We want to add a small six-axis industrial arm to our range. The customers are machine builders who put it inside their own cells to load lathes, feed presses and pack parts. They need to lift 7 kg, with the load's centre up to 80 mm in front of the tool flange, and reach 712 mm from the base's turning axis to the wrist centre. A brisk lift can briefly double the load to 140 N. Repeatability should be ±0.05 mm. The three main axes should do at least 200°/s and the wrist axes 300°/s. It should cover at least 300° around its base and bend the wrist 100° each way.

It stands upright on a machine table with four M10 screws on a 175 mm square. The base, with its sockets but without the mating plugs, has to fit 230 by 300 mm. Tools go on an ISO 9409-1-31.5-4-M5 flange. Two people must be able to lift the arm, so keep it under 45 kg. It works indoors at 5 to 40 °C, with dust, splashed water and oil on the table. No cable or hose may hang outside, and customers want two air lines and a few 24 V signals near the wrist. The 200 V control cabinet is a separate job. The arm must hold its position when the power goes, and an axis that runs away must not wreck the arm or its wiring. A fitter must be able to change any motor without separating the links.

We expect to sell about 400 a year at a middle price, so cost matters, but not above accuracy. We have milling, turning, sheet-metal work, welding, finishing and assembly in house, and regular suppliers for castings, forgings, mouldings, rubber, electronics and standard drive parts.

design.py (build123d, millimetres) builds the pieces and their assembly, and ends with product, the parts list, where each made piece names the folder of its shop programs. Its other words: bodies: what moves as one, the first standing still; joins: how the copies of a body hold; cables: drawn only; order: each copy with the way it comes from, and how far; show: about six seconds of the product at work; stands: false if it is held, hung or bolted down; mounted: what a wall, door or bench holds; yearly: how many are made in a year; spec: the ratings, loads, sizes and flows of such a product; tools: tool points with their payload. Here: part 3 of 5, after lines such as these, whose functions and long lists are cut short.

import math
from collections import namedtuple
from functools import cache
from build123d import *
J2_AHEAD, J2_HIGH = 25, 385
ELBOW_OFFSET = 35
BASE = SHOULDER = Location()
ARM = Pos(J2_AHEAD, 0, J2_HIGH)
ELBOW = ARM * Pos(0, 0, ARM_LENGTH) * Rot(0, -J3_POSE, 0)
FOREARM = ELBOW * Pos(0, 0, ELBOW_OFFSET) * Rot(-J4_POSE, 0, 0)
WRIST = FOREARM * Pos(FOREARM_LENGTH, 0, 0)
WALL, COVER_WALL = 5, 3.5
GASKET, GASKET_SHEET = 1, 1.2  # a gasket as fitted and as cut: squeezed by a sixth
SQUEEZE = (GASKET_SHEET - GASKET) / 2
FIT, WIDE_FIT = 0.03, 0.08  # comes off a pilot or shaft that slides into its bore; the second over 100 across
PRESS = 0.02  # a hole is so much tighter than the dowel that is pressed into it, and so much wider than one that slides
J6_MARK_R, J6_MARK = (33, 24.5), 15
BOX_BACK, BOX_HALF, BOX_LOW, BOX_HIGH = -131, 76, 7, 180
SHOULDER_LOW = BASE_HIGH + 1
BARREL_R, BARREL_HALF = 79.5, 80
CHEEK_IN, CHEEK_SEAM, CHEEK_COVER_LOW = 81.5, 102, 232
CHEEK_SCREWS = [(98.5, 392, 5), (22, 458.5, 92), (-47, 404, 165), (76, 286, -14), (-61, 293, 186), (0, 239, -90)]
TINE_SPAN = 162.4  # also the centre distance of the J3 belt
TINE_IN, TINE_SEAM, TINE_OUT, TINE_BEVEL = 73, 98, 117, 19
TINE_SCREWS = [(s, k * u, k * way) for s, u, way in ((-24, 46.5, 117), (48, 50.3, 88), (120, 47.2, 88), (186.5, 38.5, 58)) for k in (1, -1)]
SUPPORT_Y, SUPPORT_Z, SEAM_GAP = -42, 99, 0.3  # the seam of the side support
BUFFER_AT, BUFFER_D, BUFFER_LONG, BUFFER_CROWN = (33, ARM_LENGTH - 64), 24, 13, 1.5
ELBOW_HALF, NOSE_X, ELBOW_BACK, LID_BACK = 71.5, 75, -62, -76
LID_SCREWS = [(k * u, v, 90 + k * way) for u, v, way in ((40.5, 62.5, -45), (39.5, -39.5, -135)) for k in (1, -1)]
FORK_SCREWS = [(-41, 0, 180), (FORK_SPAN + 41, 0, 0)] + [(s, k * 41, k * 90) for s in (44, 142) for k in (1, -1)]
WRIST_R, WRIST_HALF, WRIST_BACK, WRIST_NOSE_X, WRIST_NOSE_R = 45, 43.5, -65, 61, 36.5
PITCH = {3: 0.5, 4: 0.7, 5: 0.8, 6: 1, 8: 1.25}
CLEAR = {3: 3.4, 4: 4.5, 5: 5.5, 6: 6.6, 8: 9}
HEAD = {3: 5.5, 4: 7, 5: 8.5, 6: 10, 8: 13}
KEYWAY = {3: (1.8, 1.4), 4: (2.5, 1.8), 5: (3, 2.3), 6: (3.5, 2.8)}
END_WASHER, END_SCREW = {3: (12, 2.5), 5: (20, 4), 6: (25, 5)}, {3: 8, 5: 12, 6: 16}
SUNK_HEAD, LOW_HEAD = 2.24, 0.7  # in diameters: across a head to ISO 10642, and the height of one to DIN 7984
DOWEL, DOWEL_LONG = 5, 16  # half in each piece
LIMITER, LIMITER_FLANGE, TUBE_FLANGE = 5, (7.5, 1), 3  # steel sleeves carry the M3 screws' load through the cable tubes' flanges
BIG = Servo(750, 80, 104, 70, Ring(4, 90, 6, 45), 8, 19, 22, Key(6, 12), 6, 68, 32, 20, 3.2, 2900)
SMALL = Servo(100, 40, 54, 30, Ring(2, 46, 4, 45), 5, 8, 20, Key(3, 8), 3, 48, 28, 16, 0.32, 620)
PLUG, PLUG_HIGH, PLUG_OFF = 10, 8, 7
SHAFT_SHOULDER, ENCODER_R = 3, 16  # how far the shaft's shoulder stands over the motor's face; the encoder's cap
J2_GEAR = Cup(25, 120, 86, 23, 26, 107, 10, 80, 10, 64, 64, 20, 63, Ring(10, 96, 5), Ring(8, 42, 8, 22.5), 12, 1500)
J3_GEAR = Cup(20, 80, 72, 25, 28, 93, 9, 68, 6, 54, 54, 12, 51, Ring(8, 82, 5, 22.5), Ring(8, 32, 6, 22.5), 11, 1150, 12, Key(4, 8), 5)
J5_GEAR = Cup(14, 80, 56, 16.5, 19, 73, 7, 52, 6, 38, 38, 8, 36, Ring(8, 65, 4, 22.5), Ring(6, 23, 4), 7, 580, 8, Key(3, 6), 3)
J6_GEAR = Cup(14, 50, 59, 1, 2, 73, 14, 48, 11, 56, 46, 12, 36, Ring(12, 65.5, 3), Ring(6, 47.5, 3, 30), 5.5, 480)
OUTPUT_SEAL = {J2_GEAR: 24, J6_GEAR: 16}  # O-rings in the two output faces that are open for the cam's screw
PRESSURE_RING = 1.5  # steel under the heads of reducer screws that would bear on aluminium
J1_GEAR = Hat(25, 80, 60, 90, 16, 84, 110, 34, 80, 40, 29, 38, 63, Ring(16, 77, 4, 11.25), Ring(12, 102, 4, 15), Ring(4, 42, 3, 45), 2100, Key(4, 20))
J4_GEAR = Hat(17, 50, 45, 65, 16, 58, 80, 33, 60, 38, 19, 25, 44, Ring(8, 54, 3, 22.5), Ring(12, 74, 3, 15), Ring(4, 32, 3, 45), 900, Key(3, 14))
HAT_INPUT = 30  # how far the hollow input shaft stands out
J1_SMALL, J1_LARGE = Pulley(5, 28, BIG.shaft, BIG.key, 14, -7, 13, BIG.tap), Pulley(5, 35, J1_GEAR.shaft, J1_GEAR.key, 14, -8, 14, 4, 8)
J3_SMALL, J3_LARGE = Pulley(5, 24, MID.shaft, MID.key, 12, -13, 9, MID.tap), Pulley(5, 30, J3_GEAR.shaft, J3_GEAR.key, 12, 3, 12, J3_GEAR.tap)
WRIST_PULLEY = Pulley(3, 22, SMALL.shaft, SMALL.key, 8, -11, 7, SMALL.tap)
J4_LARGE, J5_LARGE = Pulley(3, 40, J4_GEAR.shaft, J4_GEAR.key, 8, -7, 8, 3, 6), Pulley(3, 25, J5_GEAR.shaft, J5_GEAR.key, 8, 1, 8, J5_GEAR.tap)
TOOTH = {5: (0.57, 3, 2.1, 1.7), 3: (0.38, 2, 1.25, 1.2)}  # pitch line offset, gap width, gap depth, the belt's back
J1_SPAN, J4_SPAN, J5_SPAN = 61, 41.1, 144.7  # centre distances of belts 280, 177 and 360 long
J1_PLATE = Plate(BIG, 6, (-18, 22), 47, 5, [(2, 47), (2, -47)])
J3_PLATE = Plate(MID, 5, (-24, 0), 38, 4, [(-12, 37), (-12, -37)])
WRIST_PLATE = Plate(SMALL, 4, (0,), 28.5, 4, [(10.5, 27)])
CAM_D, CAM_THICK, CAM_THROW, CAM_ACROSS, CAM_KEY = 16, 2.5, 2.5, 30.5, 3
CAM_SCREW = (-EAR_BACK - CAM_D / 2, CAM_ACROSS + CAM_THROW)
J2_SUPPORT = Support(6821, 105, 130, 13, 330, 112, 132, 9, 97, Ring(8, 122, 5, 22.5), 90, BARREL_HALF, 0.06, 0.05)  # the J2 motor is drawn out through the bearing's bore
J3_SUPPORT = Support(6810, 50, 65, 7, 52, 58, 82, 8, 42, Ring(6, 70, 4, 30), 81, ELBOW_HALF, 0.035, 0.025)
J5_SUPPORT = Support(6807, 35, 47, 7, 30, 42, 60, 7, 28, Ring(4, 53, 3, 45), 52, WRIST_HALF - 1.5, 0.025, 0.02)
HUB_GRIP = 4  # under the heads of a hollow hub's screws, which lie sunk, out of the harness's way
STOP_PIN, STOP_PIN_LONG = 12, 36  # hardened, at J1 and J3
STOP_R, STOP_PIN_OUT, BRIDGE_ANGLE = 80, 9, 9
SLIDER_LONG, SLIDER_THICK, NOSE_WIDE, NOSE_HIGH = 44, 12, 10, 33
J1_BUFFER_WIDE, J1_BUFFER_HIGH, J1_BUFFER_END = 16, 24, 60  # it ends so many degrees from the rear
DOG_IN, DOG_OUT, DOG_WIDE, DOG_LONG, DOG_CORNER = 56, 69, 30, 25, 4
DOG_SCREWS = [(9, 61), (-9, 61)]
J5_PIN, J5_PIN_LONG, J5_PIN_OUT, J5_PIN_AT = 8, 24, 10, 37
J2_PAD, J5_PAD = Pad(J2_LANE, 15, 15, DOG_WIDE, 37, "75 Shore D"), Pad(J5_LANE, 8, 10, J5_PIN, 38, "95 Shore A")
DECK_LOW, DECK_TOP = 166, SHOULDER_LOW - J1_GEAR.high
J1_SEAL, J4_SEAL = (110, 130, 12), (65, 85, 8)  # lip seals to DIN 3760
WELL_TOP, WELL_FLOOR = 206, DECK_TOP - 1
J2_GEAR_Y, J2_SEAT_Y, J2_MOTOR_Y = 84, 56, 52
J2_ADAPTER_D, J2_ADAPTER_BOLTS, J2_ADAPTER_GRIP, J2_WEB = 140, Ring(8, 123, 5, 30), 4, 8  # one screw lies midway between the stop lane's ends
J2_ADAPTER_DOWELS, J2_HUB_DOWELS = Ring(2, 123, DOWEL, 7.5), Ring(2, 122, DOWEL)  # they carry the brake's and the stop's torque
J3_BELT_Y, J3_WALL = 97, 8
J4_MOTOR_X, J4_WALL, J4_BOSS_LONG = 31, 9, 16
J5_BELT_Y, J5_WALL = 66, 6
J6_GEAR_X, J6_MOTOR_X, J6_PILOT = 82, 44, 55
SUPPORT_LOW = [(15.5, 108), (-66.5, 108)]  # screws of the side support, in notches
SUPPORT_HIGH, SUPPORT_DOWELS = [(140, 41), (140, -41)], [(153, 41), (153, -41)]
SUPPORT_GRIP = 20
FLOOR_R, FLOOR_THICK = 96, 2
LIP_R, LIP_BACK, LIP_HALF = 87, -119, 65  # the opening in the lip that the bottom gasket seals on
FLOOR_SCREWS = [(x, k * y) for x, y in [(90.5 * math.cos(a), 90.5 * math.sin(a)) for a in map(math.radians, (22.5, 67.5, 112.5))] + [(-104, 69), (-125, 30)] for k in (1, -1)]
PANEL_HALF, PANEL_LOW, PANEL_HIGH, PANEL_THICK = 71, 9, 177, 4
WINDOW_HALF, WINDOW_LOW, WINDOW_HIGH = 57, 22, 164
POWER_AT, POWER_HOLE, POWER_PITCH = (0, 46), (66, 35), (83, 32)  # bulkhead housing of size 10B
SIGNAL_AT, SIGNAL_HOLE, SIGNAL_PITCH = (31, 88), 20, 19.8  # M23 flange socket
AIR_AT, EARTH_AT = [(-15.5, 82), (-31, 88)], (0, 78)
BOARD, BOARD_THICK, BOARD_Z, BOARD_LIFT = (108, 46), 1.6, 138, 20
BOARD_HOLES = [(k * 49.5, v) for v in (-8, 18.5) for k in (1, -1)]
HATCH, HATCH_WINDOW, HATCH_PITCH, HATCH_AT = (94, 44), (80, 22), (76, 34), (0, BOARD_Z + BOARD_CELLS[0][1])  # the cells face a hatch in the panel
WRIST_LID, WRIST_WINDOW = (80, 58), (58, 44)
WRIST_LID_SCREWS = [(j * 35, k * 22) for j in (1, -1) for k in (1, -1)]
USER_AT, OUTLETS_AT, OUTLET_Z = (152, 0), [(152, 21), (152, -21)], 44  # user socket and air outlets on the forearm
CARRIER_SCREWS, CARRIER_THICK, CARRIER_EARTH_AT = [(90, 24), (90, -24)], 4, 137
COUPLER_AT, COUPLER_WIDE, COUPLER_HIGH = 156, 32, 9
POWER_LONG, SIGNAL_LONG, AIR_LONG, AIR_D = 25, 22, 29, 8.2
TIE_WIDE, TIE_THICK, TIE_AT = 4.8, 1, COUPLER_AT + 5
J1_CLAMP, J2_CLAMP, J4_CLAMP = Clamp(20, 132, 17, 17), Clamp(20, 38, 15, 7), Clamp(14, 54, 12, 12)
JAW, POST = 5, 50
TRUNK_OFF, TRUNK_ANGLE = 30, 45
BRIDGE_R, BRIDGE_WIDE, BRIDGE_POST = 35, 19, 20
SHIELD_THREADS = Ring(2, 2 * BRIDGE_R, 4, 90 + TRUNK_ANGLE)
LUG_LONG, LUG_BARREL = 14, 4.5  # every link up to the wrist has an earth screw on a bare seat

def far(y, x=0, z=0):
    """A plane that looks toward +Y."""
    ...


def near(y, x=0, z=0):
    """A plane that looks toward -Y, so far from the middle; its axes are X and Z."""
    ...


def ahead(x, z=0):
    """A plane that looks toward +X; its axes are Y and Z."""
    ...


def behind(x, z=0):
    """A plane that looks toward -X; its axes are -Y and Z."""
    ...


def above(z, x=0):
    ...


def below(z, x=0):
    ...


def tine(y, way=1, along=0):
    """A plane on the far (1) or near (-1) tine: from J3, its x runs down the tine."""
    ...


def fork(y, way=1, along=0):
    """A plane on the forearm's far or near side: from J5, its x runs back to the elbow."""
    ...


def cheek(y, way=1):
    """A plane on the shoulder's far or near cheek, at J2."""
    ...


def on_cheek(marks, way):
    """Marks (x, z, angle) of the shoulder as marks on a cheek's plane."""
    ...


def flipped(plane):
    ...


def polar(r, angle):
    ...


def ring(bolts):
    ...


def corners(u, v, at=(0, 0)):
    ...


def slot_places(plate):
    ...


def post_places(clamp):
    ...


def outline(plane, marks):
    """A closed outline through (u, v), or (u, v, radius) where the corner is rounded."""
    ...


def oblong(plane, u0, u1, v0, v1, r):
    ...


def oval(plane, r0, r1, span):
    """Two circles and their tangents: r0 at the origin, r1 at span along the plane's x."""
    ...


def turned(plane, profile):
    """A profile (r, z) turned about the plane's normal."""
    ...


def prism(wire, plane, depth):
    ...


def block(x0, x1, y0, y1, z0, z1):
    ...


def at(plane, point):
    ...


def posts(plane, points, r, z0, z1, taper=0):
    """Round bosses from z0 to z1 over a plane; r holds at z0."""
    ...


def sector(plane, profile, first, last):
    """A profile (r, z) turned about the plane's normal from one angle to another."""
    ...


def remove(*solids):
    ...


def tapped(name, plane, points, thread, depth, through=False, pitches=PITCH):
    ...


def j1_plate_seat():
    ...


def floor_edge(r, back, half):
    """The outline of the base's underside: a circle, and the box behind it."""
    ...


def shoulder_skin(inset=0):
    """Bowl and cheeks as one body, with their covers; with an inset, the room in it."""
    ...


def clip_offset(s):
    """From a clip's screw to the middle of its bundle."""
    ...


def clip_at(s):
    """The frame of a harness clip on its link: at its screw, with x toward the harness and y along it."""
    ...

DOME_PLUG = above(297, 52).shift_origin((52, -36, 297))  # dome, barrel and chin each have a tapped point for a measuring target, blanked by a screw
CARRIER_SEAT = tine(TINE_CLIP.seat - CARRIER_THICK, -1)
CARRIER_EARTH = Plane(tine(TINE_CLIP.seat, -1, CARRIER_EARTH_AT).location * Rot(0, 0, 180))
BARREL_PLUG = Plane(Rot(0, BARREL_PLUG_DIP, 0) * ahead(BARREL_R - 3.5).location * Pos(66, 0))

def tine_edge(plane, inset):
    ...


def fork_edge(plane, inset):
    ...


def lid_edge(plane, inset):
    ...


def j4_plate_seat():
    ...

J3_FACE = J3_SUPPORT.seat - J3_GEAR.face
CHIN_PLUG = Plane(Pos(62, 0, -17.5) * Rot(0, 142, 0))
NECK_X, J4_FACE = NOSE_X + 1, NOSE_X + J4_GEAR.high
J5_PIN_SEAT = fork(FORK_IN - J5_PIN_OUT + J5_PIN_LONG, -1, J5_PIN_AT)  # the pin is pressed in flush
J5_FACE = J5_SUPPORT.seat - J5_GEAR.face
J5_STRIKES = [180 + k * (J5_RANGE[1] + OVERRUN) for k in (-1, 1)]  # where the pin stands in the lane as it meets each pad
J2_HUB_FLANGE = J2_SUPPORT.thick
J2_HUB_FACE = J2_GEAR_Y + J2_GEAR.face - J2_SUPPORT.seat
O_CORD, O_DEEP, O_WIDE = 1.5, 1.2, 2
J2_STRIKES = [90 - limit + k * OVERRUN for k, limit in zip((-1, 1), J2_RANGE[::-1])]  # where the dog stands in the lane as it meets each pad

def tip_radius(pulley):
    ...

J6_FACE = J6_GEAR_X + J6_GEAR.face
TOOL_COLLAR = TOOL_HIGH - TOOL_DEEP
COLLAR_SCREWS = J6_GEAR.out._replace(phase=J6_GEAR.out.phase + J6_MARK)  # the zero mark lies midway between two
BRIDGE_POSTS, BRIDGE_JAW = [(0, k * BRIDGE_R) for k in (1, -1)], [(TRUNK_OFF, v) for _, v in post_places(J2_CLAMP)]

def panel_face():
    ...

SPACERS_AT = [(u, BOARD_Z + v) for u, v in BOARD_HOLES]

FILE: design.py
def make_connector_panel():
    with BuildPart() as p:
        extrude(panel_face(), amount=PANEL_THICK)
        with BuildSketch():
            with Locations(POWER_AT):
                RectangleRounded(*POWER_HOLE, 2)
            with Locations(SIGNAL_AT):
                Circle(SIGNAL_HOLE / 2)
            with Locations(*AIR_AT):
                Circle(4.1)
            with Locations(HATCH_AT):
                RectangleRounded(*HATCH_WINDOW, 6)
        extrude(amount=PANEL_THICK, mode=Mode.SUBTRACT)
        top = above(PANEL_THICK)
        tapped("SIGNAL SOCKET, BOARD AND HATCH", top, corners(SIGNAL_PITCH, SIGNAL_PITCH, SIGNAL_AT) + SPACERS_AT + corners(*HATCH_PITCH, HATCH_AT), 3, PANEL_THICK, through=True)
        tapped("POWER SOCKET AND EARTH", top, corners(*POWER_PITCH, POWER_AT) + [EARTH_AT], 4, PANEL_THICK, through=True)
    return p.part


def make_panel_gasket():
    with BuildPart() as p:
        extrude(panel_face(), amount=GASKET_SHEET)
        remove(prism(oblong(Plane.XY, -WINDOW_HALF, WINDOW_HALF, WINDOW_LOW, WINDOW_HIGH, 6), Plane.XY, GASKET_SHEET))
    return p.part


def flat_lid(size, screws_at, thick, window=None):
    """A flat lid for M3 screws; with a window, its gasket."""
    with BuildPart() as p:
        with BuildSketch():
            RectangleRounded(*size, 5)
            with Locations(*screws_at):
                Circle(CLEAR[3] / 2, mode=Mode.SUBTRACT)
            if window:
                RectangleRounded(*window, 6, mode=Mode.SUBTRACT)
        extrude(amount=thick)
    return p.part


def make_wrist_lid():
    return flat_lid(WRIST_LID, WRIST_LID_SCREWS, 2)


def make_wrist_gasket():
    return flat_lid(WRIST_LID, WRIST_LID_SCREWS, GASKET_SHEET, WRIST_WINDOW)


def make_battery_hatch():
    return flat_lid(HATCH, corners(*HATCH_PITCH), 2)


def make_hatch_gasket():
    return flat_lid(HATCH, corners(*HATCH_PITCH), GASKET_SHEET, HATCH_WINDOW)


def jaw(s):
    """A jaw of a harness clamp; the other lies on it, open the other way. They are pushed shut until the screws go in."""
    with BuildPart() as p:
        with BuildSketch() as face:
            with Locations(((s.front - s.back) / 2, 0)):
                RectangleRounded(s.front + s.back, s.span + 12, 5)
            with Locations((s.front / 2, 0)):
                SlotCenterToCenter(s.front, s.bore, mode=Mode.SUBTRACT)
            fillet([v for v in face.vertices() if v.X > s.front - 0.1 and abs(v.Y) < s.bore / 2 + 1], 2)
            with Locations(*post_places(s)):
                Circle(CLEAR[4] / 2, mode=Mode.SUBTRACT)
        extrude(amount=JAW)
    return p.part


def make_j1_harness_jaw():
    return jaw(J1_CLAMP)


def make_j2_harness_jaw():
    return jaw(J2_CLAMP)


def make_j4_harness_jaw():
    return jaw(J4_CLAMP)


def gasket(outer, inner, marks, thread):
    """A flat seal under a cover's rim, with an eye at each screw."""
    with BuildPart() as p:
        add(prism(outer, Plane.XY, GASKET_SHEET))
        remove(prism(inner, Plane.XY, GASKET_SHEET).cut(*posts(Plane.XY, marks, CLEAR[thread] / 2 + 3.2, -1, 2)), *posts(Plane.XY, marks, CLEAR[thread] / 2, -1, 2))
    return p.part


def make_bottom_gasket():
    return gasket(floor_edge(FLOOR_R, BOX_BACK, BOX_HALF - 0.5), floor_edge(LIP_R, LIP_BACK, LIP_HALF), FLOOR_SCREWS, 3)


def make_arm_gasket():
    return gasket(tine_edge(Plane.XY, 0.2), tine_edge(Plane.XY, 4.5), TINE_SCREWS, 4)


def make_forearm_gasket():
    return gasket(fork_edge(Plane.XY, 0.2), fork_edge(Plane.XY, 4), FORK_SCREWS, 3)


def make_lid_gasket():
    return gasket(lid_edge(Plane.XY, 0.3), lid_edge(Plane.XY, 4.2), LID_SCREWS, 3)


def make_shoulder_gasket():
    seam = cheek(CHEEK_SEAM + GASKET / 2, -1)
    edge = lambda inset, low: seam.to_local_coords((Face(oblong(seam, -150, 150, low - J2_HIGH, 150, 1)) & shoulder_skin(inset)).face()).outer_wire()
    return gasket(edge(0, CHEEK_COVER_LOW + 0.5), edge(WALL, CHEEK_COVER_LOW + 11), on_cheek(CHEEK_SCREWS, -1), 4)


def make_encoder_board():
    """Gathers the six encoder cables and keeps their turn counts alive from two cells."""
    with BuildPart() as p:
        with BuildSketch():
            RectangleRounded(*BOARD, 2)
            with Locations(*BOARD_HOLES):
                Circle(1.6, mode=Mode.SUBTRACT)
        extrude(amount=BOARD_THICK)
    return p.part


def plain(plane, points, d, depth):
    remove(*posts(plane, points, d / 2, -depth, 1))


def female(points, d, z0, z1):
    return [{"male": False, "d": d, "pitch": PITCH[d], "from": [*p, z0], "to": [*p, z1]} for p in points]


def male(d, z0, z1, pitches=PITCH):
    return [{"male": True, "d": d, "pitch": pitches[d], "from": [0, 0, z0], "to": [0, 0, z1]}]


def key_seat(d, key, start):
    """The keyway in a shaft about Z, on its +x side, from start up."""
    remove(block(d / 2 - KEYWAY[key.wide][0], d / 2, -key.wide / 2, key.wide / 2, start, start + key.long))


def motor_case(m, z0, z1):
    """A length of the square case, with its corners cut away for the driver."""
    with BuildPart() as p:
        with BuildSketch(above(z0)):
            Rectangle(m.square, m.square)
            Circle(m.corners / 2, mode=Mode.INTERSECT)
            with PolarLocations(m.bolts.circle / 2 + 10, 4, 45):
                SlotCenterToCenter(20, HEAD[m.bolts.thread] + 1, mode=Mode.SUBTRACT)
        extrude(amount=z1 - z0)
    return p.part


def motor_stator(m):
    """Flange, case and winding; the face that is screwed down lies on z = 0, and the shaft points to +z."""
    journal, gap, coil = m.shaft / 2 + 0.05, m.square / 4 + 0.5, m.square * 0.36
    with BuildPart() as p:
        with BuildSketch():
            Rectangle(m.square, m.square)
            Circle(m.corners / 2, mode=Mode.INTERSECT)
            with Locations(*ring(m.bolts)):
                Circle(CLEAR[m.bolts.thread] / 2, mode=Mode.SUBTRACT)
        extrude(amount=-m.flange)
        add(motor_case(m, -m.stator, -m.flange))
        add(posts(Plane.XY, [(0, 0)], (m.pilot - FIT) / 2, 0, 2.5))
        back = 4 - m.stator
        remove(turned(Plane.XY, [(0, 3), (journal + 1.5, 3), (journal + 1.5, -m.flange), (coil, -m.flange - 1), (coil, -m.flange - 6), (gap, -m.flange - 6), (gap, back + 6), (coil, back + 6), (coil, back + 1), (journal, back), (journal, -m.stator), (0, -m.stator)]))
    return p.part


def motor_rotor(m):
    """Shaft with its shoulder and keyway, magnet drum, brake disc and code disc."""
    r, drum_r, back, disc, code = (m.shaft - FIT) / 2, m.square / 4, 4 - m.stator, -m.stator - m.brake / 3, -m.stator - m.brake - 6
    with BuildPart() as p:
        add(turned(Plane.XY, [(0, m.reach), (r - 0.5, m.reach), (r, m.reach - 0.5), (r, SHAFT_SHOULDER), (r + 1.5, SHAFT_SHOULDER), (r + 1.5, -m.flange - 0.2), (r + 3, -m.flange - 0.4), (r + 3, -m.flange - 6),
                              (drum_r, -m.flange - 6), (drum_r, back + 6), (r + 2, back + 6), (r + 2, back + 0.4), (r, back + 0.2),
                              (r, disc), (m.square / 3, disc), (m.square / 3, disc - 3), (r, disc - 3), (r, code), (ENCODER_R - 6, code), (ENCODER_R - 6, code - 1.5), (0, code - 1.5)]))
        key_seat(m.shaft, m.key, m.reach - 1 - m.key.long)
        plain(above(m.reach), [(0, 0)], m.tap, 2.5 * m.tap)
    return p.part


def motor_brake(m):
    """Spring-applied, released by 24 V. The largest has two threads in its end shield."""
    r, disc, end = m.shaft / 2 + 0.5, -m.stator - m.brake / 3, -m.stator - m.brake
    with BuildPart() as p:
        add(motor_case(m, end, -m.stator))
        remove(turned(Plane.XY, [(0, 0), (r, 0), (r, disc + 0.2), (m.square / 3 + 1, disc + 0.2), (m.square / 3 + 1, disc - 3.2), (r, disc - 3.2), (r, end), (0, end)]))
        if m is BIG:
            remove(*posts(above(end), ring(SHIELD_THREADS), SHIELD_THREADS.thread / 2, 0, 10))
    return p.part

def plug_at(m, k):
    """The middle of a motor's power (1) or encoder (-1) plug."""
    return Vector(0, k * PLUG_OFF, -m.stator - m.brake - m.cap - PLUG_HIGH / 2)


def motor_encoder(m):
    top, r = -m.stator - m.brake, ENCODER_R
    with BuildPart() as p:
        add(turned(Plane.XY, [(r - 3, top), (r, top), (r, top - m.cap, 2), (0, top - m.cap), (0, top - 11), (r - 3, top - 11)]))
        with Locations(plug_at(m, 1), plug_at(m, -1)):
            Box(PLUG, PLUG, PLUG_HIGH)
    return p.part


def race(r, z, grow=0):
    """The vee of a crossed roller race, rising."""
    return [(r + grow, z - 2.5), (r + 2.5 + grow, z), (r + grow, z + 2.5)]


def cup_levels(g):
    """The back of the output's hub, the middle of its bearing, and where the teeth begin and end. Where the hub is wider than the race, the bearing lies behind it."""
    back, end = g.deep + 1.5 - g.face, g.thick + g.back - (6.3 if g.shaft else 1)
    return back, back + 3.5 if g.race < g.hub else (back - g.ahead) / 2, end - g.size * 0.3 - 3, end


def cup_housing(g):
    """Circular spline and outer bearing ring; a gearhead's back cover is drawn in one with its sealed ball bearing"""
    (back, middle, first, last), r, ring_r, spline, end = cup_levels(g), g.hub / 2 + 0.05, g.race / 2 + 0.05, g.spline / 2 + 0.1, g.thick + g.back
    cap = [(g.shaft / 2 + 1.55, end), (g.shaft / 2 + 1.55, last + 0.3), (spline, last + 0.3)] if g.shaft else [(spline, end)]
    body, pilot = (g.body - FIT) / 2, (g.pilot - FIT) / 2
    rear, step = (middle + 4.5, [(ring_r, back), (r, back)]) if g.race < g.hub else (back + 1, [])
    with BuildPart() as p:
        add(turned(Plane.XY, [(r, -g.ahead), (body - 0.5, -g.ahead), (body, 0.5 - g.ahead), (body, 0), (g.flange / 2 - 0.5, 0), (g.flange / 2, 0.5), (g.flange / 2, g.thick), (pilot, g.thick), (pilot, end - 0.5), (pilot - 0.5, end),
                              *cap, (spline, first), (spline + 1.5, first), (spline + 1.5, rear), (ring_r, rear), *race(ring_r, middle)[::-1], *step]))
        plain(above(g.thick), ring(g.mount), CLEAR[g.mount.thread], g.thick + 1e-3)
    return p.part


def cup_output(g):
    """Inner bearing ring and flexspline. A gearhead's hub is closed, and carries the input shaft's inner end; the others have a groove for an O-ring."""
    (back, middle, first, last), r, ring_r, spline = cup_levels(g), (g.hub - FIT) / 2, (g.race - FIT) / 2, g.spline / 2
    bearing = [*race(r, middle), (r, back)]
    if g.race < g.hub:
        bearing = [(r, back - 0.5), (ring_r, back - 0.5), *race(ring_r, middle), (ring_r, middle + 3.5), (spline + 1, middle + 3.5), (spline + 1, back)]
    with BuildPart() as p:
        add(turned(Plane.XY, [(0, -g.face), (r - 0.3, -g.face), (r, 0.3 - g.face), *bearing, (spline - 3, back), (spline - 3, back + 1.2), (spline, back + 1.2), (spline, last), (spline - 0.8, last), (spline - 0.8, back + 2), (0, back + 2)]))
        plain(above(back + 2), [(0, 0)], g.centre + (0.1 if g.shaft else 0), 6.5 if g.shaft else back + 2 + g.face)
        plain(below(-g.face), ring(g.out), g.out.thread, g.deep)
        if g in OUTPUT_SEAL:
            remove(turned(above(-g.face), corners(O_WIDE, 2 * O_DEEP, (OUTPUT_SEAL[g] / 2 + O_WIDE / 2, 0))))
    return p.part


def cam_web(g, m):
    """Where the end of the motor's shaft lies in a direct-driven reducer."""
    return (J2_GEAR_Y - J2_MOTOR_Y if g is J2_GEAR else J6_GEAR_X - J6_MOTOR_X) - m.reach


def input_end(g):
    """Where a gearhead's input shaft ends."""
    return g.thick + g.back + g.key.long + 1.5


def cup_input(g, m=None):
    """The wave generator: on a shaft of its own, or bored for the motor's."""
    (back, _, first, last), cam = cup_levels(g), g.spline / 2 - 0.85
    disc = lambda r: [(r, first + 2), (cam - 5, first + 2), (cam - 5, first), (cam, first), (cam, last), (cam - 5, last), (cam - 5, last - 0.1), (r, last - 0.1)]
    with BuildPart() as p:
        if g.shaft:
            r, shoulder, end = (g.shaft - FIT) / 2, g.thick + g.back + 1, input_end(g)
            add(turned(Plane.XY, [(0, back - 4), (r, back - 4), (r, back + 2.5), (r + 1.5, back + 2.5), *disc(r + 1.5), (r + 1.5, shoulder), (r, shoulder), (r, end - 0.5), (r - 0.5, end), (0, end)]))
            key_seat(g.shaft, g.key, shoulder)
            plain(above(end), [(0, 0)], g.tap, 2.5 * g.tap)
        else:
            r, web = m.shaft / 2 + 5, cam_web(g, m)
            add(turned(Plane.XY, [(CLEAR[m.tap] / 2, web - 2), (r, web - 2), *disc(r), (r, last + 4), (CLEAR[m.tap] / 2, last + 4)]))
            remove(*posts(Plane.XY, [(0, 0)], m.shaft / 2, web, 40), block(0, m.shaft / 2 + KEYWAY[m.key.wide][1], -m.key.wide / 2, m.key.wide / 2, web, 40))
    return p.part


def hat_housing(g):
    """Circular spline and inner bearing ring."""
    r, spline, inner, pilot = g.race / 2, g.spline / 2 + 0.1, g.shaft / 2 + 0.05, (g.pilot - FIT) / 2
    with BuildPart() as p:
        add(turned(Plane.XY, [(inner, -5), (pilot - 0.5, -5), (pilot, -4.5), (pilot, 0), (g.body / 2 - 0.5, 0), (g.body / 2, 0.5), (g.body / 2, g.low), (r, g.low), *race(r, g.low + 7), (r, g.high - 3.5), (spline + 1.5, g.high - 3.5), (spline + 1.5, 12), (spline, 12), (spline, 1.5), (inner, 1.5)]))
        plain(below(0), ring(g.mount), g.mount.thread, 2.5 * g.mount.thread)
    return p.part


def hat_output(g):
    """Flexspline, outer bearing ring and end cap."""
    r, spline, inner, cap, brim = g.race / 2, g.spline / 2, g.shaft / 2 + 0.05, (g.cap - FIT) / 2, g.high - 3
    with BuildPart() as p:
        add(turned(Plane.XY, [(r + 0.05, g.low + 0.5), (g.outer / 2 - 1, g.low + 0.5), (g.outer / 2, g.low + 1.5), (g.outer / 2, g.high), (cap, g.high), (cap, g.top - 0.5), (cap - 0.5, g.top), (g.bore / 2, g.top), (g.bore / 2, g.high - 1), (inner, g.high - 1),
                              (inner, brim), (spline - 0.8, brim), (spline - 0.8, 2), (spline, 2), (spline, brim), (r + 0.05, brim), *race(r, g.low + 7, 0.05)[::-1]]))
        plain(above(g.high), ring(g.out), CLEAR[g.out.thread], g.high)
        plain(above(g.top), ring(g.tube), 3, g.top - brim - 1)
    return p.part


def hat_input(g, large):
    """The wave generator on its hollow shaft, with a shoulder and a keyway for the pulley."""
    r, cam, shoulder = (g.shaft - FIT) / 2, g.spline / 2 - 0.85, large.high - large.low - HAT_INPUT
    with BuildPart() as p:
        add(turned(Plane.XY, [(g.bore / 2, -HAT_INPUT), (r - 0.5, -HAT_INPUT), (r, 0.5 - HAT_INPUT), (r, shoulder), (r + 1.5, shoulder), (r + 1.5, -5.5), (r, -5.5),
                              (r, 1.7), (r + 2, 1.7), (r + 2, 3), (cam, 3), (cam, 11), (r, 11), (r, g.high - 1.2), (g.bore / 2, g.high - 1.2)]))
        key_seat(g.shaft, g.key, shoulder - g.key.long)
    return p.part


def bearing_ring(s, outer):
    """A ring of a sealed thin-section ball bearing; the inner one has the row of balls with it."""
    a, b, w = s.inner / 2, s.outer / 2, s.wide
    split, ball = a + (b - a) * 0.5, (b - a) * 0.25
    groove = lambda g: [(split + g, 0), (split + g, w / 2 - ball), (split + ball + g, w / 2), (split + g, w / 2 + ball), (split + g, w)]
    with BuildPart() as p:
        add(turned(Plane.XY, [*groove(0.05), (b - 0.3, w), (b, w - 0.3), (b, 0.3), (b - 0.3, 0)] if outer else [*groove(0), (a + 0.3, w), (a, w - 0.3), (a, 0.3), (a + 0.3, 0)]))
    return p.part


def lip_seal(shaft, housing, wide):
    a, b = shaft / 2, housing / 2
    with BuildPart() as p:
        add(turned(Plane.XY, [(b, 0), (b, wide), (a + 0.5, wide), (a, wide * 0.35), (a + 1, wide * 0.2), (a + 2.5, wide * 0.2), (a + 2.5, wide - 2), (b - 2, wide - 2), (b - 2, 0)]))
    return p.part


def o_ring(bore_d):
    with BuildPart() as p:
        Torus(bore_d / 2 + O_CORD / 2, O_CORD / 2)
    return p.part


def belt(large, small, span):
    """Round the reducer's pulley at the origin and the motor's at span along x; teeth are drawn on the free runs only"""
    a, b, (_, gap, deep, back) = tip_radius(large), tip_radius(small), TOOTH[large.pitch]
    lean, wide = math.degrees(math.asin((a - b) / span)), large.wide - 2
    runs = [Rot(0, 0, -k * lean) * Pos(u, k * (a - deep + gap / 2 + 0.8), 0) for k in (1, -1) for u in range(4 * large.pitch, int(span) - 3 * large.pitch, large.pitch)]
    with BuildPart() as p:
        add(prism(oval(Plane.XY, a + back, b + back, span), Plane.XY, wide))
        remove(prism(oval(Plane.XY, a, b, span), Plane.XY, wide))
        add([place * Solid.make_cylinder(gap / 2 - 0.1, wide) for place in runs])
    return p.part


def hexagon(across, z0, z1):
    return prism(outline(above(z0), [polar(across / math.sqrt(3), 60 * k) for k in range(6)]), Plane.XY, z1 - z0)


SMALL_KEY = {3: 2, 5: 3, 6: 4}  # of low and countersunk heads


def screw(d, long, low=False):
    """ISO 4762; with a low head, DIN 7984."""
    r, head, lead, high = d / 2, HEAD[d] / 2, 0.12 * d, LOW_HEAD * d if low else d
    key = SMALL_KEY[d] if low else {3: 2.5, 4: 3, 5: 4, 6: 5, 8: 6}[d]
    with BuildPart() as p:
        add(turned(Plane.XY, [(0, -long), (r - lead, -long), (r, lead - long), (r, 0), (head, 0), (head, 0.9 * high), (head * 0.9, high), (0, high)]))
        remove(hexagon(key, 0.45 * high, high))
    return p.part


def sunk_screw(d, long):
    """ISO 10642; the top of its head lies on z = 0."""
    r, head, lead = d / 2, SUNK_HEAD * d / 2, 0.12 * d
    with BuildPart() as p:
        add(turned(Plane.XY, [(0, -long), (r - lead, -long), (r, lead - long), (r, r - head), (head, 0), (0, 0)]))
        remove(hexagon(SMALL_KEY[d], -0.44 * d, 0))
    return p.part


def make_compression_limiter():
    """Its flange lies on the plastic at z = 0, and its foot on the steel beneath."""
    r, hole, flange, thick = LIMITER / 2, CLEAR[3] / 2, LIMITER_FLANGE[0] / 2, LIMITER_FLANGE[1]
    with BuildPart() as p:
        add(turned(Plane.XY, [(hole, -TUBE_FLANGE), (r, -TUBE_FLANGE), (r, 0), (flange, 0), (flange, thick), (hole, thick)]))
    return p.part


def set_screw(d, long):
    """ISO 4026."""
    r, lead = d / 2, 0.12 * d
    with BuildPart() as p:
        add(turned(Plane.XY, [(0, -long), (r - lead, -long), (r, lead - long), (r, 0), (0, 0)]))
        remove(hexagon(d / 2, -0.45 * d, 0))
    return p.part


def dowel(d, long):
    r, lead = d / 2, d / 10
    with BuildPart() as p:
        add(turned(Plane.XY, [(0, 0), (r - lead, 0), (r, lead), (r, long - lead), (r - lead, long), (0, long)]))
    return p.part


def parallel_key(key):
    """DIN 6885 B; it lies along Z, with its underside on x = 0."""
    with BuildPart() as p:
        Box(key.wide, key.wide, key.long, align=(Align.MIN, Align.CENTER, Align.MIN))
    return p.part


def make_j1_buffer():
    """A length of urethane bar, as it lies bent in the channel between slider and bridge."""
    section = [(*c, 2) for c in corners(J1_BUFFER_WIDE, J1_BUFFER_HIGH, (STOP_R, 0))]
    with BuildPart() as p:
        add(sector(Plane.XY, section, 0, J1_BUFFER_END))
        remove(block(0, 100, -1, SLIDER_LONG / 2, -20, 20))
    return p.part


def make_j3_buffer():
    """A urethane cap on the stop pin."""
    r, pin = BUFFER_D / 2, STOP_PIN / 2 + PRESS
    with BuildPart() as p:
        add(turned(Plane.XY, [(pin, 0), (r, 0), (r, BUFFER_LONG, 2), (0, BUFFER_LONG), (0, BUFFER_LONG - BUFFER_CROWN), (pin, BUFFER_LONG - BUFFER_CROWN)]))
    return p.part


def stop_pad(s):
    """A length of urethane bar, its ends mitred to the striker's side and the lane's end. The striker stands on the x axis."""
    inner, side = s.lane.r - s.lane.wide / 2 + 0.3, s.striker / 2
    middle = (math.degrees(math.asin(side / s.lane.r)) + s.end) / 2
    cos, sin = polar(1, middle)
    struck, backed = (lambda r: ((r - side * sin) / cos, side, 1.5)), (lambda r: (*polar(r / polar(1, s.end - middle)[0], s.end), 2))
    with BuildPart() as p:
        add(prism(outline(above(-s.high / 2), [struck(inner), struck(inner + s.wide), backed(inner + s.wide), backed(inner)]), Plane.XY, s.high))
    return p.part


def make_cable_tie():
    """Round a 40 square motor and its two leads, which lie on its +x side."""
    half = SMALL.square / 2
    band = lambda a, b: outline(Plane.XY, [(a + 3.8, -PLUG_OFF - 1), (a + 3.8, PLUG_OFF + 1), (a, b), (b, a), (-b, a), (-a, b), (-a, -b), (-b, -a), (b, -a), (a, -b)])
    with BuildPart() as p:
        add(prism(band(half + TIE_THICK, 14.8), Plane.XY, TIE_WIDE))
        remove(prism(band(half, 14.4), Plane.XY, TIE_WIDE))
    return p.part


def connector(long):
    """An in-line pair of two rows, mated along x: the shrouded half, the other half, and its latch."""
    half = COUPLER_WIDE / 2
    with BuildPart() as p:
        add(block(-4, long / 2, -half, half, 0, COUPLER_HIGH))
        add(block(-long / 2, 0, 2 - half, half - 2, 0.5, COUPLER_HIGH - 0.5))
        add(block(1 - long / 2, 1, -2, 2, 1, COUPLER_HIGH + 2))
    return p.part


def make_air_coupling():
    """A straight push-in union for 4 mm tube, along x."""
    r, end = AIR_D / 2, AIR_LONG / 2
    half = [(1.3, 1), (2, 1), (2, end), (r - 0.3, end), (r - 0.3, end - 1), (r - 1.3, end - 1), (r - 1.3, end - 2), (r, end - 2)]
    with BuildPart() as p:
        add(turned(ahead(0), half + [(a, -z) for a, z in half[::-1]]))
    return p.part


def make_connector_tie():
    """Round the carrier, the connectors and the air couplings; the carrier's face is y = 0."""
    r = AIR_D / 2
    half = [(COUPLER_WIDE, -CARRIER_THICK), (COUPLER_WIDE, COUPLER_HIGH), (r + r * r / (COUPLER_WIDE - r), COUPLER_HIGH + AIR_D, r)]
    inside = Face(outline(Plane.XY, half + [(-m[0], *m[1:]) for m in half[::-1]]))
    with BuildPart() as p:
        with BuildSketch():
            offset(inside, TIE_THICK)
            add(inside, mode=Mode.SUBTRACT)
        extrude(amount=TIE_WIDE / 2, both=True)
    return p.part


def clip(s):
    """A steel P-clip; its rubber lining is drawn in one with it"""
    r, off = s.bore / 2, clip_offset(s).X
    with BuildPart() as p:
        add(block(-s.screw - 1, off, -s.screw - 1, s.screw + 1, 0, 2))
        add(posts(far(0, off, r + 1.2), [(0, 0)], r + 1.2, -s.screw - 1, s.screw + 1))
        remove(*posts(far(0, off, r + 1.2), [(0, 0)], r, -9, 9))
        plain(above(2), [(0, 0)], CLEAR[s.screw], 3)
    return p.part


def make_power_socket():
    """Bulkhead housing of size 10B with a 42-way crimp insert; its flange lies on z = 0."""
    with BuildPart() as p:
        with BuildSketch():
            RectangleRounded(93, 43, 4)
            with Locations(*corners(*POWER_PITCH)):
                Circle(CLEAR[4] / 2, mode=Mode.SUBTRACT)
        extrude(amount=4)
        with BuildSketch():
            RectangleRounded(73, 43, 5)
        extrude(amount=27)
        with BuildSketch():
            RectangleRounded(POWER_HOLE[0] - 2, POWER_HOLE[1] - 2, 3)
        extrude(amount=-10)
        with BuildSketch(above(27)):
            RectangleRounded(65, 35, 3)
            with GridLocations(7, 4.6, 7, 6):
                Circle(0.8, mode=Mode.SUBTRACT)
        extrude(amount=-10, mode=Mode.SUBTRACT)
        add(posts(far(0, 0, 18), [(20, 0), (-20, 0)], 2.5, 21, 26) + posts(near(0, 0, 18), [(20, 0), (-20, 0)], 2.5, 21, 26))
    return p.part


def make_signal_socket():
    with BuildPart() as p:
        with BuildSketch():
            RectangleRounded(26, 26, 3)
            with Locations(*corners(SIGNAL_PITCH, SIGNAL_PITCH)):
                Circle(CLEAR[3] / 2, mode=Mode.SUBTRACT)
        extrude(amount=3)
        add(turned(Plane.XY, [(0, -9), (SIGNAL_HOLE / 2 - 0.2, -9), (SIGNAL_HOLE / 2 - 0.2, 1), (10.5, 1), (10.5, 10), (11, 10), (11, 21), (9, 21), (9, 12), (0, 12)]))
    return p.part


def make_user_socket():
    with BuildPart() as p:
        add(turned(Plane.XY, [(0, -9), (6, -9), (6, 0), (7, 0), (7, 12), (5.5, 12), (5.5, 6), (0, 6)]))
        add(hexagon(16, 0, 3.5))
    return p.part


def make_air_union():
    """Push-in union for 4 mm tube on both sides."""
    with BuildPart() as p:
        add(turned(Plane.XY, [(0, -9), (4, -9), (4, 0), (4.5, 0), (4.5, 7), (3.5, 7), (3.5, 8), (4.5, 8), (4.5, 9), (0, 9)]))
        add(hexagon(10.5, 0, 4))
        remove(turned(Plane.XY, [(0, -9), (2, -9), (2, -2), (1.3, -2), (1.3, 1), (2, 1), (2, 9), (0, 9)]))
    return p.part


def make_union_nut():
    """ISO 4035 M8 x 0.75."""
    with BuildPart() as p:
        add(hexagon(13, 0, 4))
        add(turned(Plane.XY, [(4, 0), (6.5, 0), (7.6, 0.8), (7.6, 3.2), (6.5, 4), (4, 4)]), mode=Mode.INTERSECT)
    return p.part


def spacer(d, long, stud, deep):
    """A hexagon spacer, male and female."""
    with BuildPart() as p:
        add(hexagon(HEAD[d], 0, long))
        add(posts(Plane.XY, [(0, 0)], d / 2, -stud, 0))
        plain(above(long), [(0, 0)], d, deep)
    return p.part


def make_board_spacer():
    return spacer(3, BOARD_LIFT, 3, 6)


def make_harness_post():
    return spacer(4, POST, 8, 10)


def make_bridge_post():
    return spacer(4, BRIDGE_POST, 8, 10)


def make_earth_lug():
    """A toothed ring terminal for M4; its barrel points along x."""
    r = LUG_BARREL / 2
    with BuildPart() as p:
        add(prism(oval(Plane.XY, 4.3, 1.5, LUG_LONG - 4), Plane.XY, 1))
        add(posts(ahead(0, r), [(0, 0)], r, LUG_LONG - 6, LUG_LONG))
        plain(above(1), [(0, 0)], 4.3, 2)
    return p.part


CELL_D, CELL_LONG = 14.5, 25


def make_cell_holder():
    with BuildPart() as p:
        add(block(-CELL_LONG / 2 - 3, CELL_LONG / 2 + 3, -8.5, 8.5, 0, 11.5))
        remove(*posts(ahead(0, CELL_D / 2 + 1), [(0, 0)], CELL_D / 2, -CELL_LONG / 2, CELL_LONG / 2))
    return p.part


def make_cell():
    with BuildPart() as p:
        add(turned(ahead(0), [(0, -CELL_LONG / 2), (CELL_D / 2, -CELL_LONG / 2, 0.5), (CELL_D / 2, CELL_LONG / 2 - 1, 0.5), (2.2, CELL_LONG / 2 - 1), (2.2, CELL_LONG / 2), (0, CELL_LONG / 2)]))
    return p.part


# ================================================================ assembly: where each copy lies, what it moves with, and in which order it goes in
# Screws are of class 12.9 (low and countersunk heads 010.9), and they and the set screws go in with thread locker. To spare the aluminium they get M3 1.2, M4 2.7, M5 5.4 and M6 9 N m.
# On a pressure ring, and on the steel flanges of J1's output and J2's housing, they get M4 4.5, M5 9, M6 15 and M8 37 N m: those flanges and J1's housing grip 516 N m or more.
# In a shaft's end they get M3 0.8, M5 3.5 and M6 6 N m. Those of the covers stop at the gasket's squeeze: M3 0.8, M4 1.5 N m. No head bears on plastic.
# A hollow hub goes in after its joint's reducer is tight; the link is swung once, then the hub is tightened. Two screws in its flange jack it out.
# The bearings' outer rings go into warmed seats with retaining compound. J2 and J6 are filled with strain wave grease through the output's bore: 30 g and 6 g.
# A spring balance in the motor plate's eyes tensions the belt while the plate is tightened: J1 160 N, J3 100 N, and at J5 30 N, which the plate's swing doubles.
# At J4 a torque screwdriver turns the cam with 0.16 N m, which puts 85 N on the belt; then plate and cam are tightened, all from the lid.
# Sealant closes the side support's seam, the dog's notch, the hubs' flanges and the faces of the J2 and J6 motors.
# The wrist is swung square to the forearm to plug in J6, tie its leads, screw on the earth lug and close the lid.
# Each motor comes out with the links left together: J1 through the foot, J3 and J5 through the far tines, J4 through the elbow's lid, J6 with the nose.
# The harness parts at its connectors and two earth lugs in the near tine. The lower half is drawn back into the cheek, which frees the J2 hub and then the J2 motor;
# the upper half is drawn into the elbow, where a new J4 belt passes over its plugs. A new J1 belt passes over the plugs and inserts in the base.
PLACES, BODIES = {}, {"base": []}
LINKS = {"base": BASE, "shoulder": SHOULDER, "upper arm": ARM, "elbow": ELBOW, "forearm": FOREARM, "wrist": WRIST, "flange": WRIST}
SCREWS = set()


def world(link, plane):
    return Plane(LINKS[link] * plane.location)


def numbers(vector):
    return [round(v, 4) for v in vector]


def put(way, travel, *items):
    """One step: items (piece, body, plane) come from that way."""
    names = []
    for piece, body, plane in items:
        PLACES.setdefault(piece, []).append(plane.location)
        names.append(f"{piece}-{len(PLACES[piece])}")
        BODIES.setdefault(body, []).append(names[-1])
    return [{"put": names, "from": numbers(way), "travel": travel} if way else {"put": names}]


def lay(piece, body, plane, travel=40):
    """A piece that comes along its plane's normal, or against it."""
    return put(plane.z_dir * math.copysign(1, travel), abs(travel), (piece, body, plane))


def first(piece, link):
    return put(None, 0, (piece, link, Plane(LINKS[link])))


def screws(body, plane, points, d, long):
    """Screws whose heads bear on the plane."""
    SCREWS.add((d, long))
    return put(plane.z_dir, long + 10, *((f"Screw M{d}x{long}", body, at(plane, p)) for p in points))


def sideways(steps, out, aside):
    """The same steps in a tight place: each piece comes from aside, and only the last so far along its own way."""
    return [{"put": step["put"], "path": [numbers(Vector(step["from"]) * out), numbers(aside)]} for step in steps]


def dowels(link, face, points):
    """Pressed half way into a face."""
    return put(face.z_dir, 30, *(("Dowel", link, at(face.offset(-DOWEL_LONG / 2), p)) for p in points))


def group(name, way, travel, *steps):
    """Built aside, then put in as one."""
    return [{"group": name, "steps": [s for step in steps for s in step]}, {"put": ["@" + name], "from": numbers(way), "travel": travel}]


def reducer(joint, link, output_link, body, fixed, output, cam=None, way=None):
    return put(way, 90, (f"{joint} reducer housing", link, fixed), (f"{joint} reducer output", output_link, output), (f"{joint} wave generator", body, cam or fixed))


def fit_key(body, d, key, plane):
    """A key whose lower end lies on the plane."""
    return put(plane.x_dir, 8, (f"Key {key.wide}x{key.long}", body, at(plane, (d / 2 - KEYWAY[key.wide][0], 0))))


def servo(joint, link, m, face):
    steps = put(None, 0, *((f"Motor {m.watts} W {part}", f"{joint} rotor" if part == "rotor" else link, face) for part in ("stator", "rotor", "brake", "encoder")))
    return steps + fit_key(f"{joint} rotor", m.shaft, m.key, face.offset(m.reach - 1 - m.key.long))


def fit_pulley(piece, s, body, plane, travel):
    """A pulley over its key, up to the shaft's shoulder. The end screw clamps it there; on a hollow shaft, set screws on key and shaft hold it."""
    steps = lay(piece, body, plane, travel)
    if s.screw_long:
        for turn, tip in ((0, s.key.wide - KEYWAY[s.key.wide][0]), (90, -FIT / 2)):
            steps += lay(f"Set screw M{s.screw}x{s.screw_long}", body, Plane(plane.location * Rot(0, 0, turn) * ahead(s.bore / 2 + tip + s.screw_long, s.low / 2).location), 20)
        return steps
    end = plane.offset(s.high) if travel > 0 else flipped(plane.offset(s.low))
    return steps + lay(f"End washer M{s.screw}", body, end, 20) + lay(f"End screw M{s.screw}", body, end.offset(END_WASHER[s.screw][1]), 25)


def fit_ring(joint, body, seat, bolts, long):
    """A reducer's screws on their pressure ring."""
    return lay(f"{joint} pressure ring", body, seat, 130) + screws(body, seat.offset(PRESSURE_RING), ring(bolts), bolts.thread, long)


def fit_pads(joint, link, s, top, strikes):
    start, end = (Plane(top.offset(s.high / 2 - s.lane.deep).location * Rot(0, 0, angle)) for angle in strikes)
    return put(top.z_dir, 30, (f"{joint} stop pad", link, flipped(start)), (f"{joint} stop pad", link, end))


def belt_drive(joint, link, plate, plate_name, face, pulley_name, small, span, long, seat_side):
    """Motor, plate and pulley go in as one; the plate is pulled to tension the belt, and clamped."""
    m, hub_at, lift = plate.motor, at(face, (-span, 0)), SHAFT_SHOULDER - small.low
    steps = group(f"{joint} motor", face.z_dir * seat_side, 220, servo(joint, link, m, face), lay(plate_name, link, face), screws(link, flipped(face.offset(-m.flange)), ring(m.bolts._replace(phase=-45)), m.bolts.thread, long[0]),
                  fit_pulley(pulley_name, small, f"{joint} rotor", face.offset(lift), 40))
    laid = lay(f"{joint} belt", link, hub_at.offset(lift + 1), 170 * seat_side)
    if seat_side < 0:  # the belt goes on the reducer first, and the motor's pulley enters it
        steps = laid + steps
    else:  # the belt is looped over the flange of the reducer's pulley, then pushed on to the motor's
        steps += [{"put": laid[0]["put"], "in_place": "wound"}]
    return steps + screws(link, face.offset(plate.thick) if seat_side > 0 else flipped(face), slot_places(plate), plate.screw, long[1])


def support(joint, s, link, next_link, seat):
    """The bearing goes into the next link first; the hub follows through the cheek."""
    place = seat.offset(s.end - s.seat - s.wide)
    bearing = lambda: put(seat.z_dir, 30, (f"Bearing {s.number} outer ring", next_link, place), (f"Bearing {s.number} inner ring", link, place))

    def hub_steps(long, liner=None):
        steps = group(f"{joint} hub", seat.z_dir, 60, put(None, 0, (f"{joint} hollow hub", link, seat)), lay(liner, link, seat, -50)) if liner else lay(f"{joint} hollow hub", link, seat, 60)
        return steps + screws(link, seat.offset(HUB_GRIP), ring(s.bolts), s.bolts.thread, long)
    return bearing, hub_steps


def close(link, seam, gasket_name, cover_name, marks, thread, plugs=(), high=0):
    steps = lay(gasket_name, link, seam.offset(-SQUEEZE)) + lay(cover_name, link, seam.offset(GASKET)) + screws(link, seam.offset(GASKET + 4), marks, thread, 12)
    return steps + (screws(link, seam.offset(GASKET + high - 3.5), plugs, 4, 5) if plugs else [])


def fit_clip(link, s):
    seat = world(link, clip_at(s))
    return lay(f"Harness clip {s.bore}", link, seat) + screws(link, seat.offset(2), [(0, 0)], s.screw, 8)


def fit_clamp(joint, link, s, seat):
    end = seat.offset(POST)
    steps = put(seat.z_dir, 170, *(("Harness post", link, at(seat, p)) for p in post_places(s)))
    steps += lay(f"{joint} harness jaw", link, end, 120) + lay(f"{joint} harness jaw", link, Plane(end.offset(JAW).location * Rot(0, 0, 180)), 120)
    return steps + screws(link, end.offset(2 * JAW), post_places(s), 4, 16)


def fit_earth(link, seat, long):
    return lay("Earth lug", link, world(link, seat)) + screws(link, world(link, seat).offset(1), [(0, 0)], 4, long)


def fit_tie(joint, link, turn):
    """Holds a wrist motor's leads to its brake, ahead of the plugs."""
    place = Plane(MOTOR_FACE[joint].offset(3 - SMALL.stator - SMALL.brake).location * Rot(0, 0, turn))
    return [put(None, 0, ("Cable tie", link, place))[0] | {"in_place": "tied"}]


UP, FORWARD, BETWEEN_TINES = Vector(0, 0, 1), Plane(FOREARM).x_dir, Plane(FOREARM).z_dir * 90
MOTOR_FACE = {
    "J1": flipped(j1_plate_seat()).offset(-J1_PLATE.thick),
    "J2": Plane(ARM * far(J2_MOTOR_Y).location * Rot(0, 0, 90)),
    "J3": world("upper arm", tine(J3_SUPPORT.seat, 1, TINE_SPAN)),
    "J4": world("elbow", flipped(j4_plate_seat()).offset(-WRIST_PLATE.thick)),
    "J5": world("forearm", fork(J5_SUPPORT.seat, 1, J5_SPAN)),
    "J6": world("wrist", ahead(J6_MOTOR_X))}
BRIDGE_Y = BIG.stator + BIG.brake - J2_MOTOR_Y + BRIDGE_POST
BRIDGE = Plane(near(BRIDGE_Y).location * Rot(0, 0, TRUNK_ANGLE))
PANEL = behind(BOX_BACK - GASKET)
PANEL_EARTH = Plane(at(ahead(BOX_BACK - GASKET), EARTH_AT).location * Rot(0, 0, 90))
BOARD_AT = behind(BOX_BACK - GASKET + BOARD_LIFT + BOARD_THICK, BOARD_Z)


def hollow_drive(joint, g, link, next_link, fixed, output, name, large, long):
    """A hollow reducer with its tube and pulley, screwed to the link that it turns."""
    steps = reducer(joint, link, next_link, f"{joint} input", fixed, output) + lay(f"{joint} cable tube", next_link, output.offset(g.top), 90)
    flange = output.offset(g.top + TUBE_FLANGE)
    steps += put(flange.z_dir, 15, *(("Compression limiter", next_link, at(flange, p)) for p in ring(g.tube))) + screws(next_link, flange.offset(LIMITER_FLANGE[1]), ring(g.tube), 3, 10)
    teeth = flipped(fixed.offset(large.wide - HAT_INPUT))
    steps += fit_key(f"{joint} input", g.shaft, g.key, teeth.offset(large.low)) + fit_pulley(name, large, f"{joint} input", teeth, 30)
    return group(f"{joint} reducer", -fixed.z_dir, 100, steps) + screws(next_link, flipped(output.offset(g.low + 0.5)), ring(g.out), g.out.thread, long)


def joint_1():
    seat = above(DECK_TOP)
    channel = Plane((0, 0, DECK_TOP + J1_BUFFER_HIGH / 2), (-1, 0, 0), UP)
    steps = first("Base", "base") + lay("J1 lip seal", "base", above(WELL_TOP - J1_SEAL[2]))
    steps += put(UP, 50, ("J1 buffer", "base", channel), ("J1 buffer", "base", flipped(channel))) + put(UP, 50, ("J1 stop slider", "base", behind(J1_BUFFER_WIDE / 2 - STOP_R, DECK_TOP)))
    steps += group("shoulder", UP, 120, first("Shoulder", "shoulder"), lay("Stop pin", "shoulder", above(SHOULDER_LOW - STOP_PIN_OUT, STOP_R), -40), screws("shoulder", DOME_PLUG.offset(-9), [(0, 0)], 4, 6),
                   hollow_drive("J1", J1_GEAR, "base", "shoulder", seat, seat, "J1 input pulley", J1_LARGE, 25))
    steps += fit_ring("J1", "base", below(DECK_LOW + PRESSURE_RING), J1_GEAR.mount, 16)
    return steps + belt_drive("J1", "base", J1_PLATE, "J1 motor plate", MOTOR_FACE["J1"], "J1 motor pulley", J1_SMALL, J1_SPAN, (14, 16), -1)


def joint_2():
    g, arm, face = J2_GEAR, "upper arm", MOTOR_FACE["J2"]
    gear, adapter, hub_seat = flipped(cheek(J2_GEAR_Y)), cheek(J2_MOTOR_Y), cheek(J2_SUPPORT.seat)
    bearing, hollow_hub = support("J2", J2_SUPPORT, "shoulder", arm, cheek(J2_SUPPORT.seat, -1))
    steps = group("upper arm", UP, 200, first("Upper arm", arm), dowels(arm, cheek(J2_SEAT_Y), ring(J2_ADAPTER_DOWELS)),
                  group("J2 motor", face.z_dir, 200, servo("J2", arm, BIG, face), lay("J2 motor adapter", arm, adapter), screws(arm, flipped(face.offset(-BIG.flange)), ring(BIG.bolts), 6, 16)),
                  put(face.z_dir, 45, *(("Low screw M5x16", arm, at(cheek(J2_SEAT_Y + J2_ADAPTER_GRIP), p)) for p in ring(J2_ADAPTER_BOLTS))),
                  lay("J2 O-ring", arm, cheek(J2_GEAR_Y - g.thick - O_DEEP / 2)), bearing(),
                  fit_pads("J2", arm, J2_PAD, cheek(BARREL_HALF), J2_STRIKES), screws(arm, world(arm, BARREL_PLUG), [(0, 0)], 4, 5))
    steps += reducer("J2", arm, "shoulder", "J2 rotor", gear, gear, flipped(face.offset(J2_GEAR_Y - J2_MOTOR_Y)), face.z_dir)
    steps += screws(arm, cheek(J2_GEAR_Y), ring(g.mount), 5, 20) + screws("J2 rotor", face.offset(BIG.reach + 2), [(0, 0)], BIG.tap, 14)
    steps += lay("J2 output O-ring", "shoulder", hub_seat.offset(J2_HUB_FACE - O_DEEP / 2)) + dowels("shoulder", hub_seat, ring(J2_HUB_DOWELS))
    steps += group("J2 output hub", face.z_dir, 60, put(None, 0, ("J2 output hub", "shoulder", hub_seat)), lay("J2 stop dog", "shoulder", hub_seat.offset(-DOG_LONG), -30),
                   screws("shoulder", hub_seat.offset(J2_HUB_FLANGE), DOG_SCREWS, 5, 20))
    steps += screws("shoulder", hub_seat.offset(J2_HUB_FLANGE), ring(J2_SUPPORT.bolts), 5, 16) + fit_ring("J2", "shoulder", hub_seat.offset(J2_HUB_FACE + J2_WEB), g.out, 20)
    return steps + hollow_hub(12, "J2 hub liner")


def geared_tine(joint, g, link, next_link, seat, name, large, belt_y, long):
    """A reducer with its pulley, through the far tine."""
    y = J3_SUPPORT.seat if g is J3_GEAR else J5_SUPPORT.seat
    teeth = flipped(seat.offset(belt_y + large.wide - y))
    steps = group(f"{joint} reducer", seat.z_dir, 70, reducer(joint, link, next_link, f"{joint} input", seat, world(next_link, far(y))),
                  fit_key(f"{joint} input", g.shaft, g.key, teeth.offset(large.high - g.key.long)), fit_pulley(name, large, f"{joint} input", teeth, -30))
    return steps + screws(link, seat.offset(g.thick), ring(g.mount), g.mount.thread, long)


def joint_3():
    arm, across = "upper arm", Vector(0, -1, 0)
    face, grip = world(arm, tine(-SUPPORT_Y, -1)), -SUPPORT_Y + SUPPORT_GRIP
    bearing, hollow_hub = support("J3", J3_SUPPORT, arm, "elbow", world(arm, tine(J3_SUPPORT.seat, -1)))
    steps = geared_tine("J3", J3_GEAR, arm, "elbow", world(arm, tine(J3_SUPPORT.seat)), "J3 input pulley", J3_LARGE, J3_BELT_Y, 16)
    steps += belt_drive("J3", arm, J3_PLATE, "J3 motor plate", MOTOR_FACE["J3"], "J3 motor pulley", J3_SMALL, TINE_SPAN, (12, 12), 1)
    steps += lay("Stop pin", arm, world(arm, far(TINE_IN - BUFFER_LONG + BUFFER_CROWN, *BUFFER_AT))) + lay("J3 buffer", arm, world(arm, near(-TINE_IN, *BUFFER_AT)))
    steps += put(across, 60, ("Elbow housing", "elbow", Plane(ELBOW))) + fit_ring("J3", "elbow", world("elbow", near(J3_WALL - J3_FACE)), J3_GEAR.out, 20) + bearing()
    steps += screws("elbow", world("elbow", CHIN_PLUG), [(0, 0)], 4, 5)
    steps += dowels(arm, face, SUPPORT_DOWELS) + put(across, 80, ("Side support", arm, Plane(ARM)))
    return steps + screws(arm, world(arm, near(grip)), SUPPORT_LOW, 5, 30) + screws(arm, world(arm, tine(grip, -1)), SUPPORT_HIGH, 5, 30) + hollow_hub(12)

def joint_4():
    top = world("forearm", above(OUTLET_Z))
    steps = group("forearm", FORWARD, 100, first("Forearm", "forearm"),
                  hollow_drive("J4", J4_GEAR, "elbow", "forearm", world("elbow", ahead(NOSE_X, ELBOW_OFFSET)), world("forearm", ahead(NOSE_X)), "J4 input pulley", J4_LARGE, 25),
                  lay("J4 lip seal", "forearm", world("forearm", behind(NECK_X + J4_SEAL[2])), 70), lay("User socket", "forearm", at(top, USER_AT)),
                  put(top.z_dir, 30, *(("Air union", "forearm", at(top, p)) for p in OUTLETS_AT)))
    steps += screws("elbow", world("elbow", behind(NOSE_X - J4_WALL, ELBOW_OFFSET)), ring(J4_GEAR.mount), 3, 16)
    steps += belt_drive("J4", "elbow", WRIST_PLATE, "Wrist motor plate", MOTOR_FACE["J4"], "Wrist pulley", WRIST_PULLEY, J4_SPAN, (10, 12), -1)
    cam = at(MOTOR_FACE["J4"].offset(WRIST_PLATE.thick - CAM_THICK), CAM_SCREW)
    return steps + sideways(lay("J4 tension cam", "elbow", cam, -15), 5, cam.x_dir * -20) + screws("elbow", flipped(cam), [(0, 0)], 4, 10)


def joint_5():
    bearing, hollow_hub = support("J5", J5_SUPPORT, "forearm", "wrist", world("forearm", fork(J5_SUPPORT.seat, -1)))
    steps = group("wrist", FORWARD, 140, first("Wrist body", "wrist"), bearing(), fit_pads("J5", "wrist", J5_PAD, world("wrist", near(WRIST_HALF)), J5_STRIKES))
    steps += geared_tine("J5", J5_GEAR, "forearm", "wrist", world("forearm", fork(J5_SUPPORT.seat)), "J5 input pulley", J5_LARGE, J5_BELT_Y, 14)
    steps += fit_ring("J5", "wrist", world("wrist", near(J5_WALL - J5_FACE)), J5_GEAR.out, 14) + hollow_hub(10)
    steps += lay("J5 stop pin", "forearm", world("forearm", J5_PIN_SEAT.offset(-J5_PIN_LONG)))
    return steps + belt_drive("J5", "forearm", WRIST_PLATE, "Wrist motor plate", MOTOR_FACE["J5"], "Wrist pulley", WRIST_PULLEY, J5_SPAN, (10, 10), 1)


def joint_6():
    g, face, front, tool = J6_GEAR, MOTOR_FACE["J6"], world("wrist", ahead(J6_GEAR_X)), world("wrist", ahead(J6_FACE))
    steps = group("J6 motor", FORWARD, 140, servo("J6", "wrist", SMALL, face), lay("J6 motor adapter", "wrist", face), screws("wrist", flipped(face.offset(-SMALL.flange)), ring(SMALL.bolts._replace(phase=-45)), 4, 12))
    steps += lay("J6 O-ring", "wrist", front.offset(-g.thick - O_DEEP / 2)) + reducer("J6", "wrist", "flange", "J6 rotor", flipped(front), flipped(Plane(front.location * Rot(0, 0, J6_MARK))), way=FORWARD)
    steps += screws("wrist", front, ring(g.mount), 3, 30) + screws("J6 rotor", face.offset(SMALL.reach + 2), [(0, 0)], SMALL.tap, 8)
    steps += lay("J6 output O-ring", "flange", tool.offset(-O_DEEP / 2))
    return steps + lay("Tool flange", "flange", tool) + screws("flange", tool.offset(TOOL_COLLAR - 3), ring(COLLAR_SCREWS), 3, 6)


def fit_bridge(arm):
    bridge = world(arm, BRIDGE)
    steps = put(bridge.z_dir, 70, *(("Bridge post", arm, at(bridge.offset(-BRIDGE_POST), p)) for p in BRIDGE_POSTS))
    steps += lay("J2 harness bridge", arm, bridge, 50) + screws(arm, bridge.offset(JAW), BRIDGE_POSTS, 4, 12)
    return steps + lay("J2 harness jaw", arm, at(bridge.offset(JAW), (TRUNK_OFF, 0)), 50) + screws(arm, bridge.offset(2 * JAW), BRIDGE_JAW, 4, 10)


def fit_carrier(arm):
    seat = world(arm, CARRIER_SEAT)
    top = seat.offset(CARRIER_THICK)
    steps = lay("J3 harness carrier", arm, seat) + screws(arm, top, CARRIER_SCREWS, 4, 10) + fit_earth(arm, CARRIER_EARTH, 5)
    for name, side in (("Harness connector", 1), ("Signal connector", -1)):
        steps += lay(name, arm, at(top, (COUPLER_AT, side * COUPLER_WIDE / 2)))
    for side in (-1, 1):
        steps += lay("Air coupling", arm, at(top.offset(COUPLER_HIGH + AIR_D / 2), (COUPLER_AT, side * AIR_D / 2)))
    return steps + [put(None, 0, ("Connector tie", arm, Plane(top.from_local_coords((TIE_AT, 0)), top.y_dir, top.x_dir)))[0] | {"in_place": "tied"}]
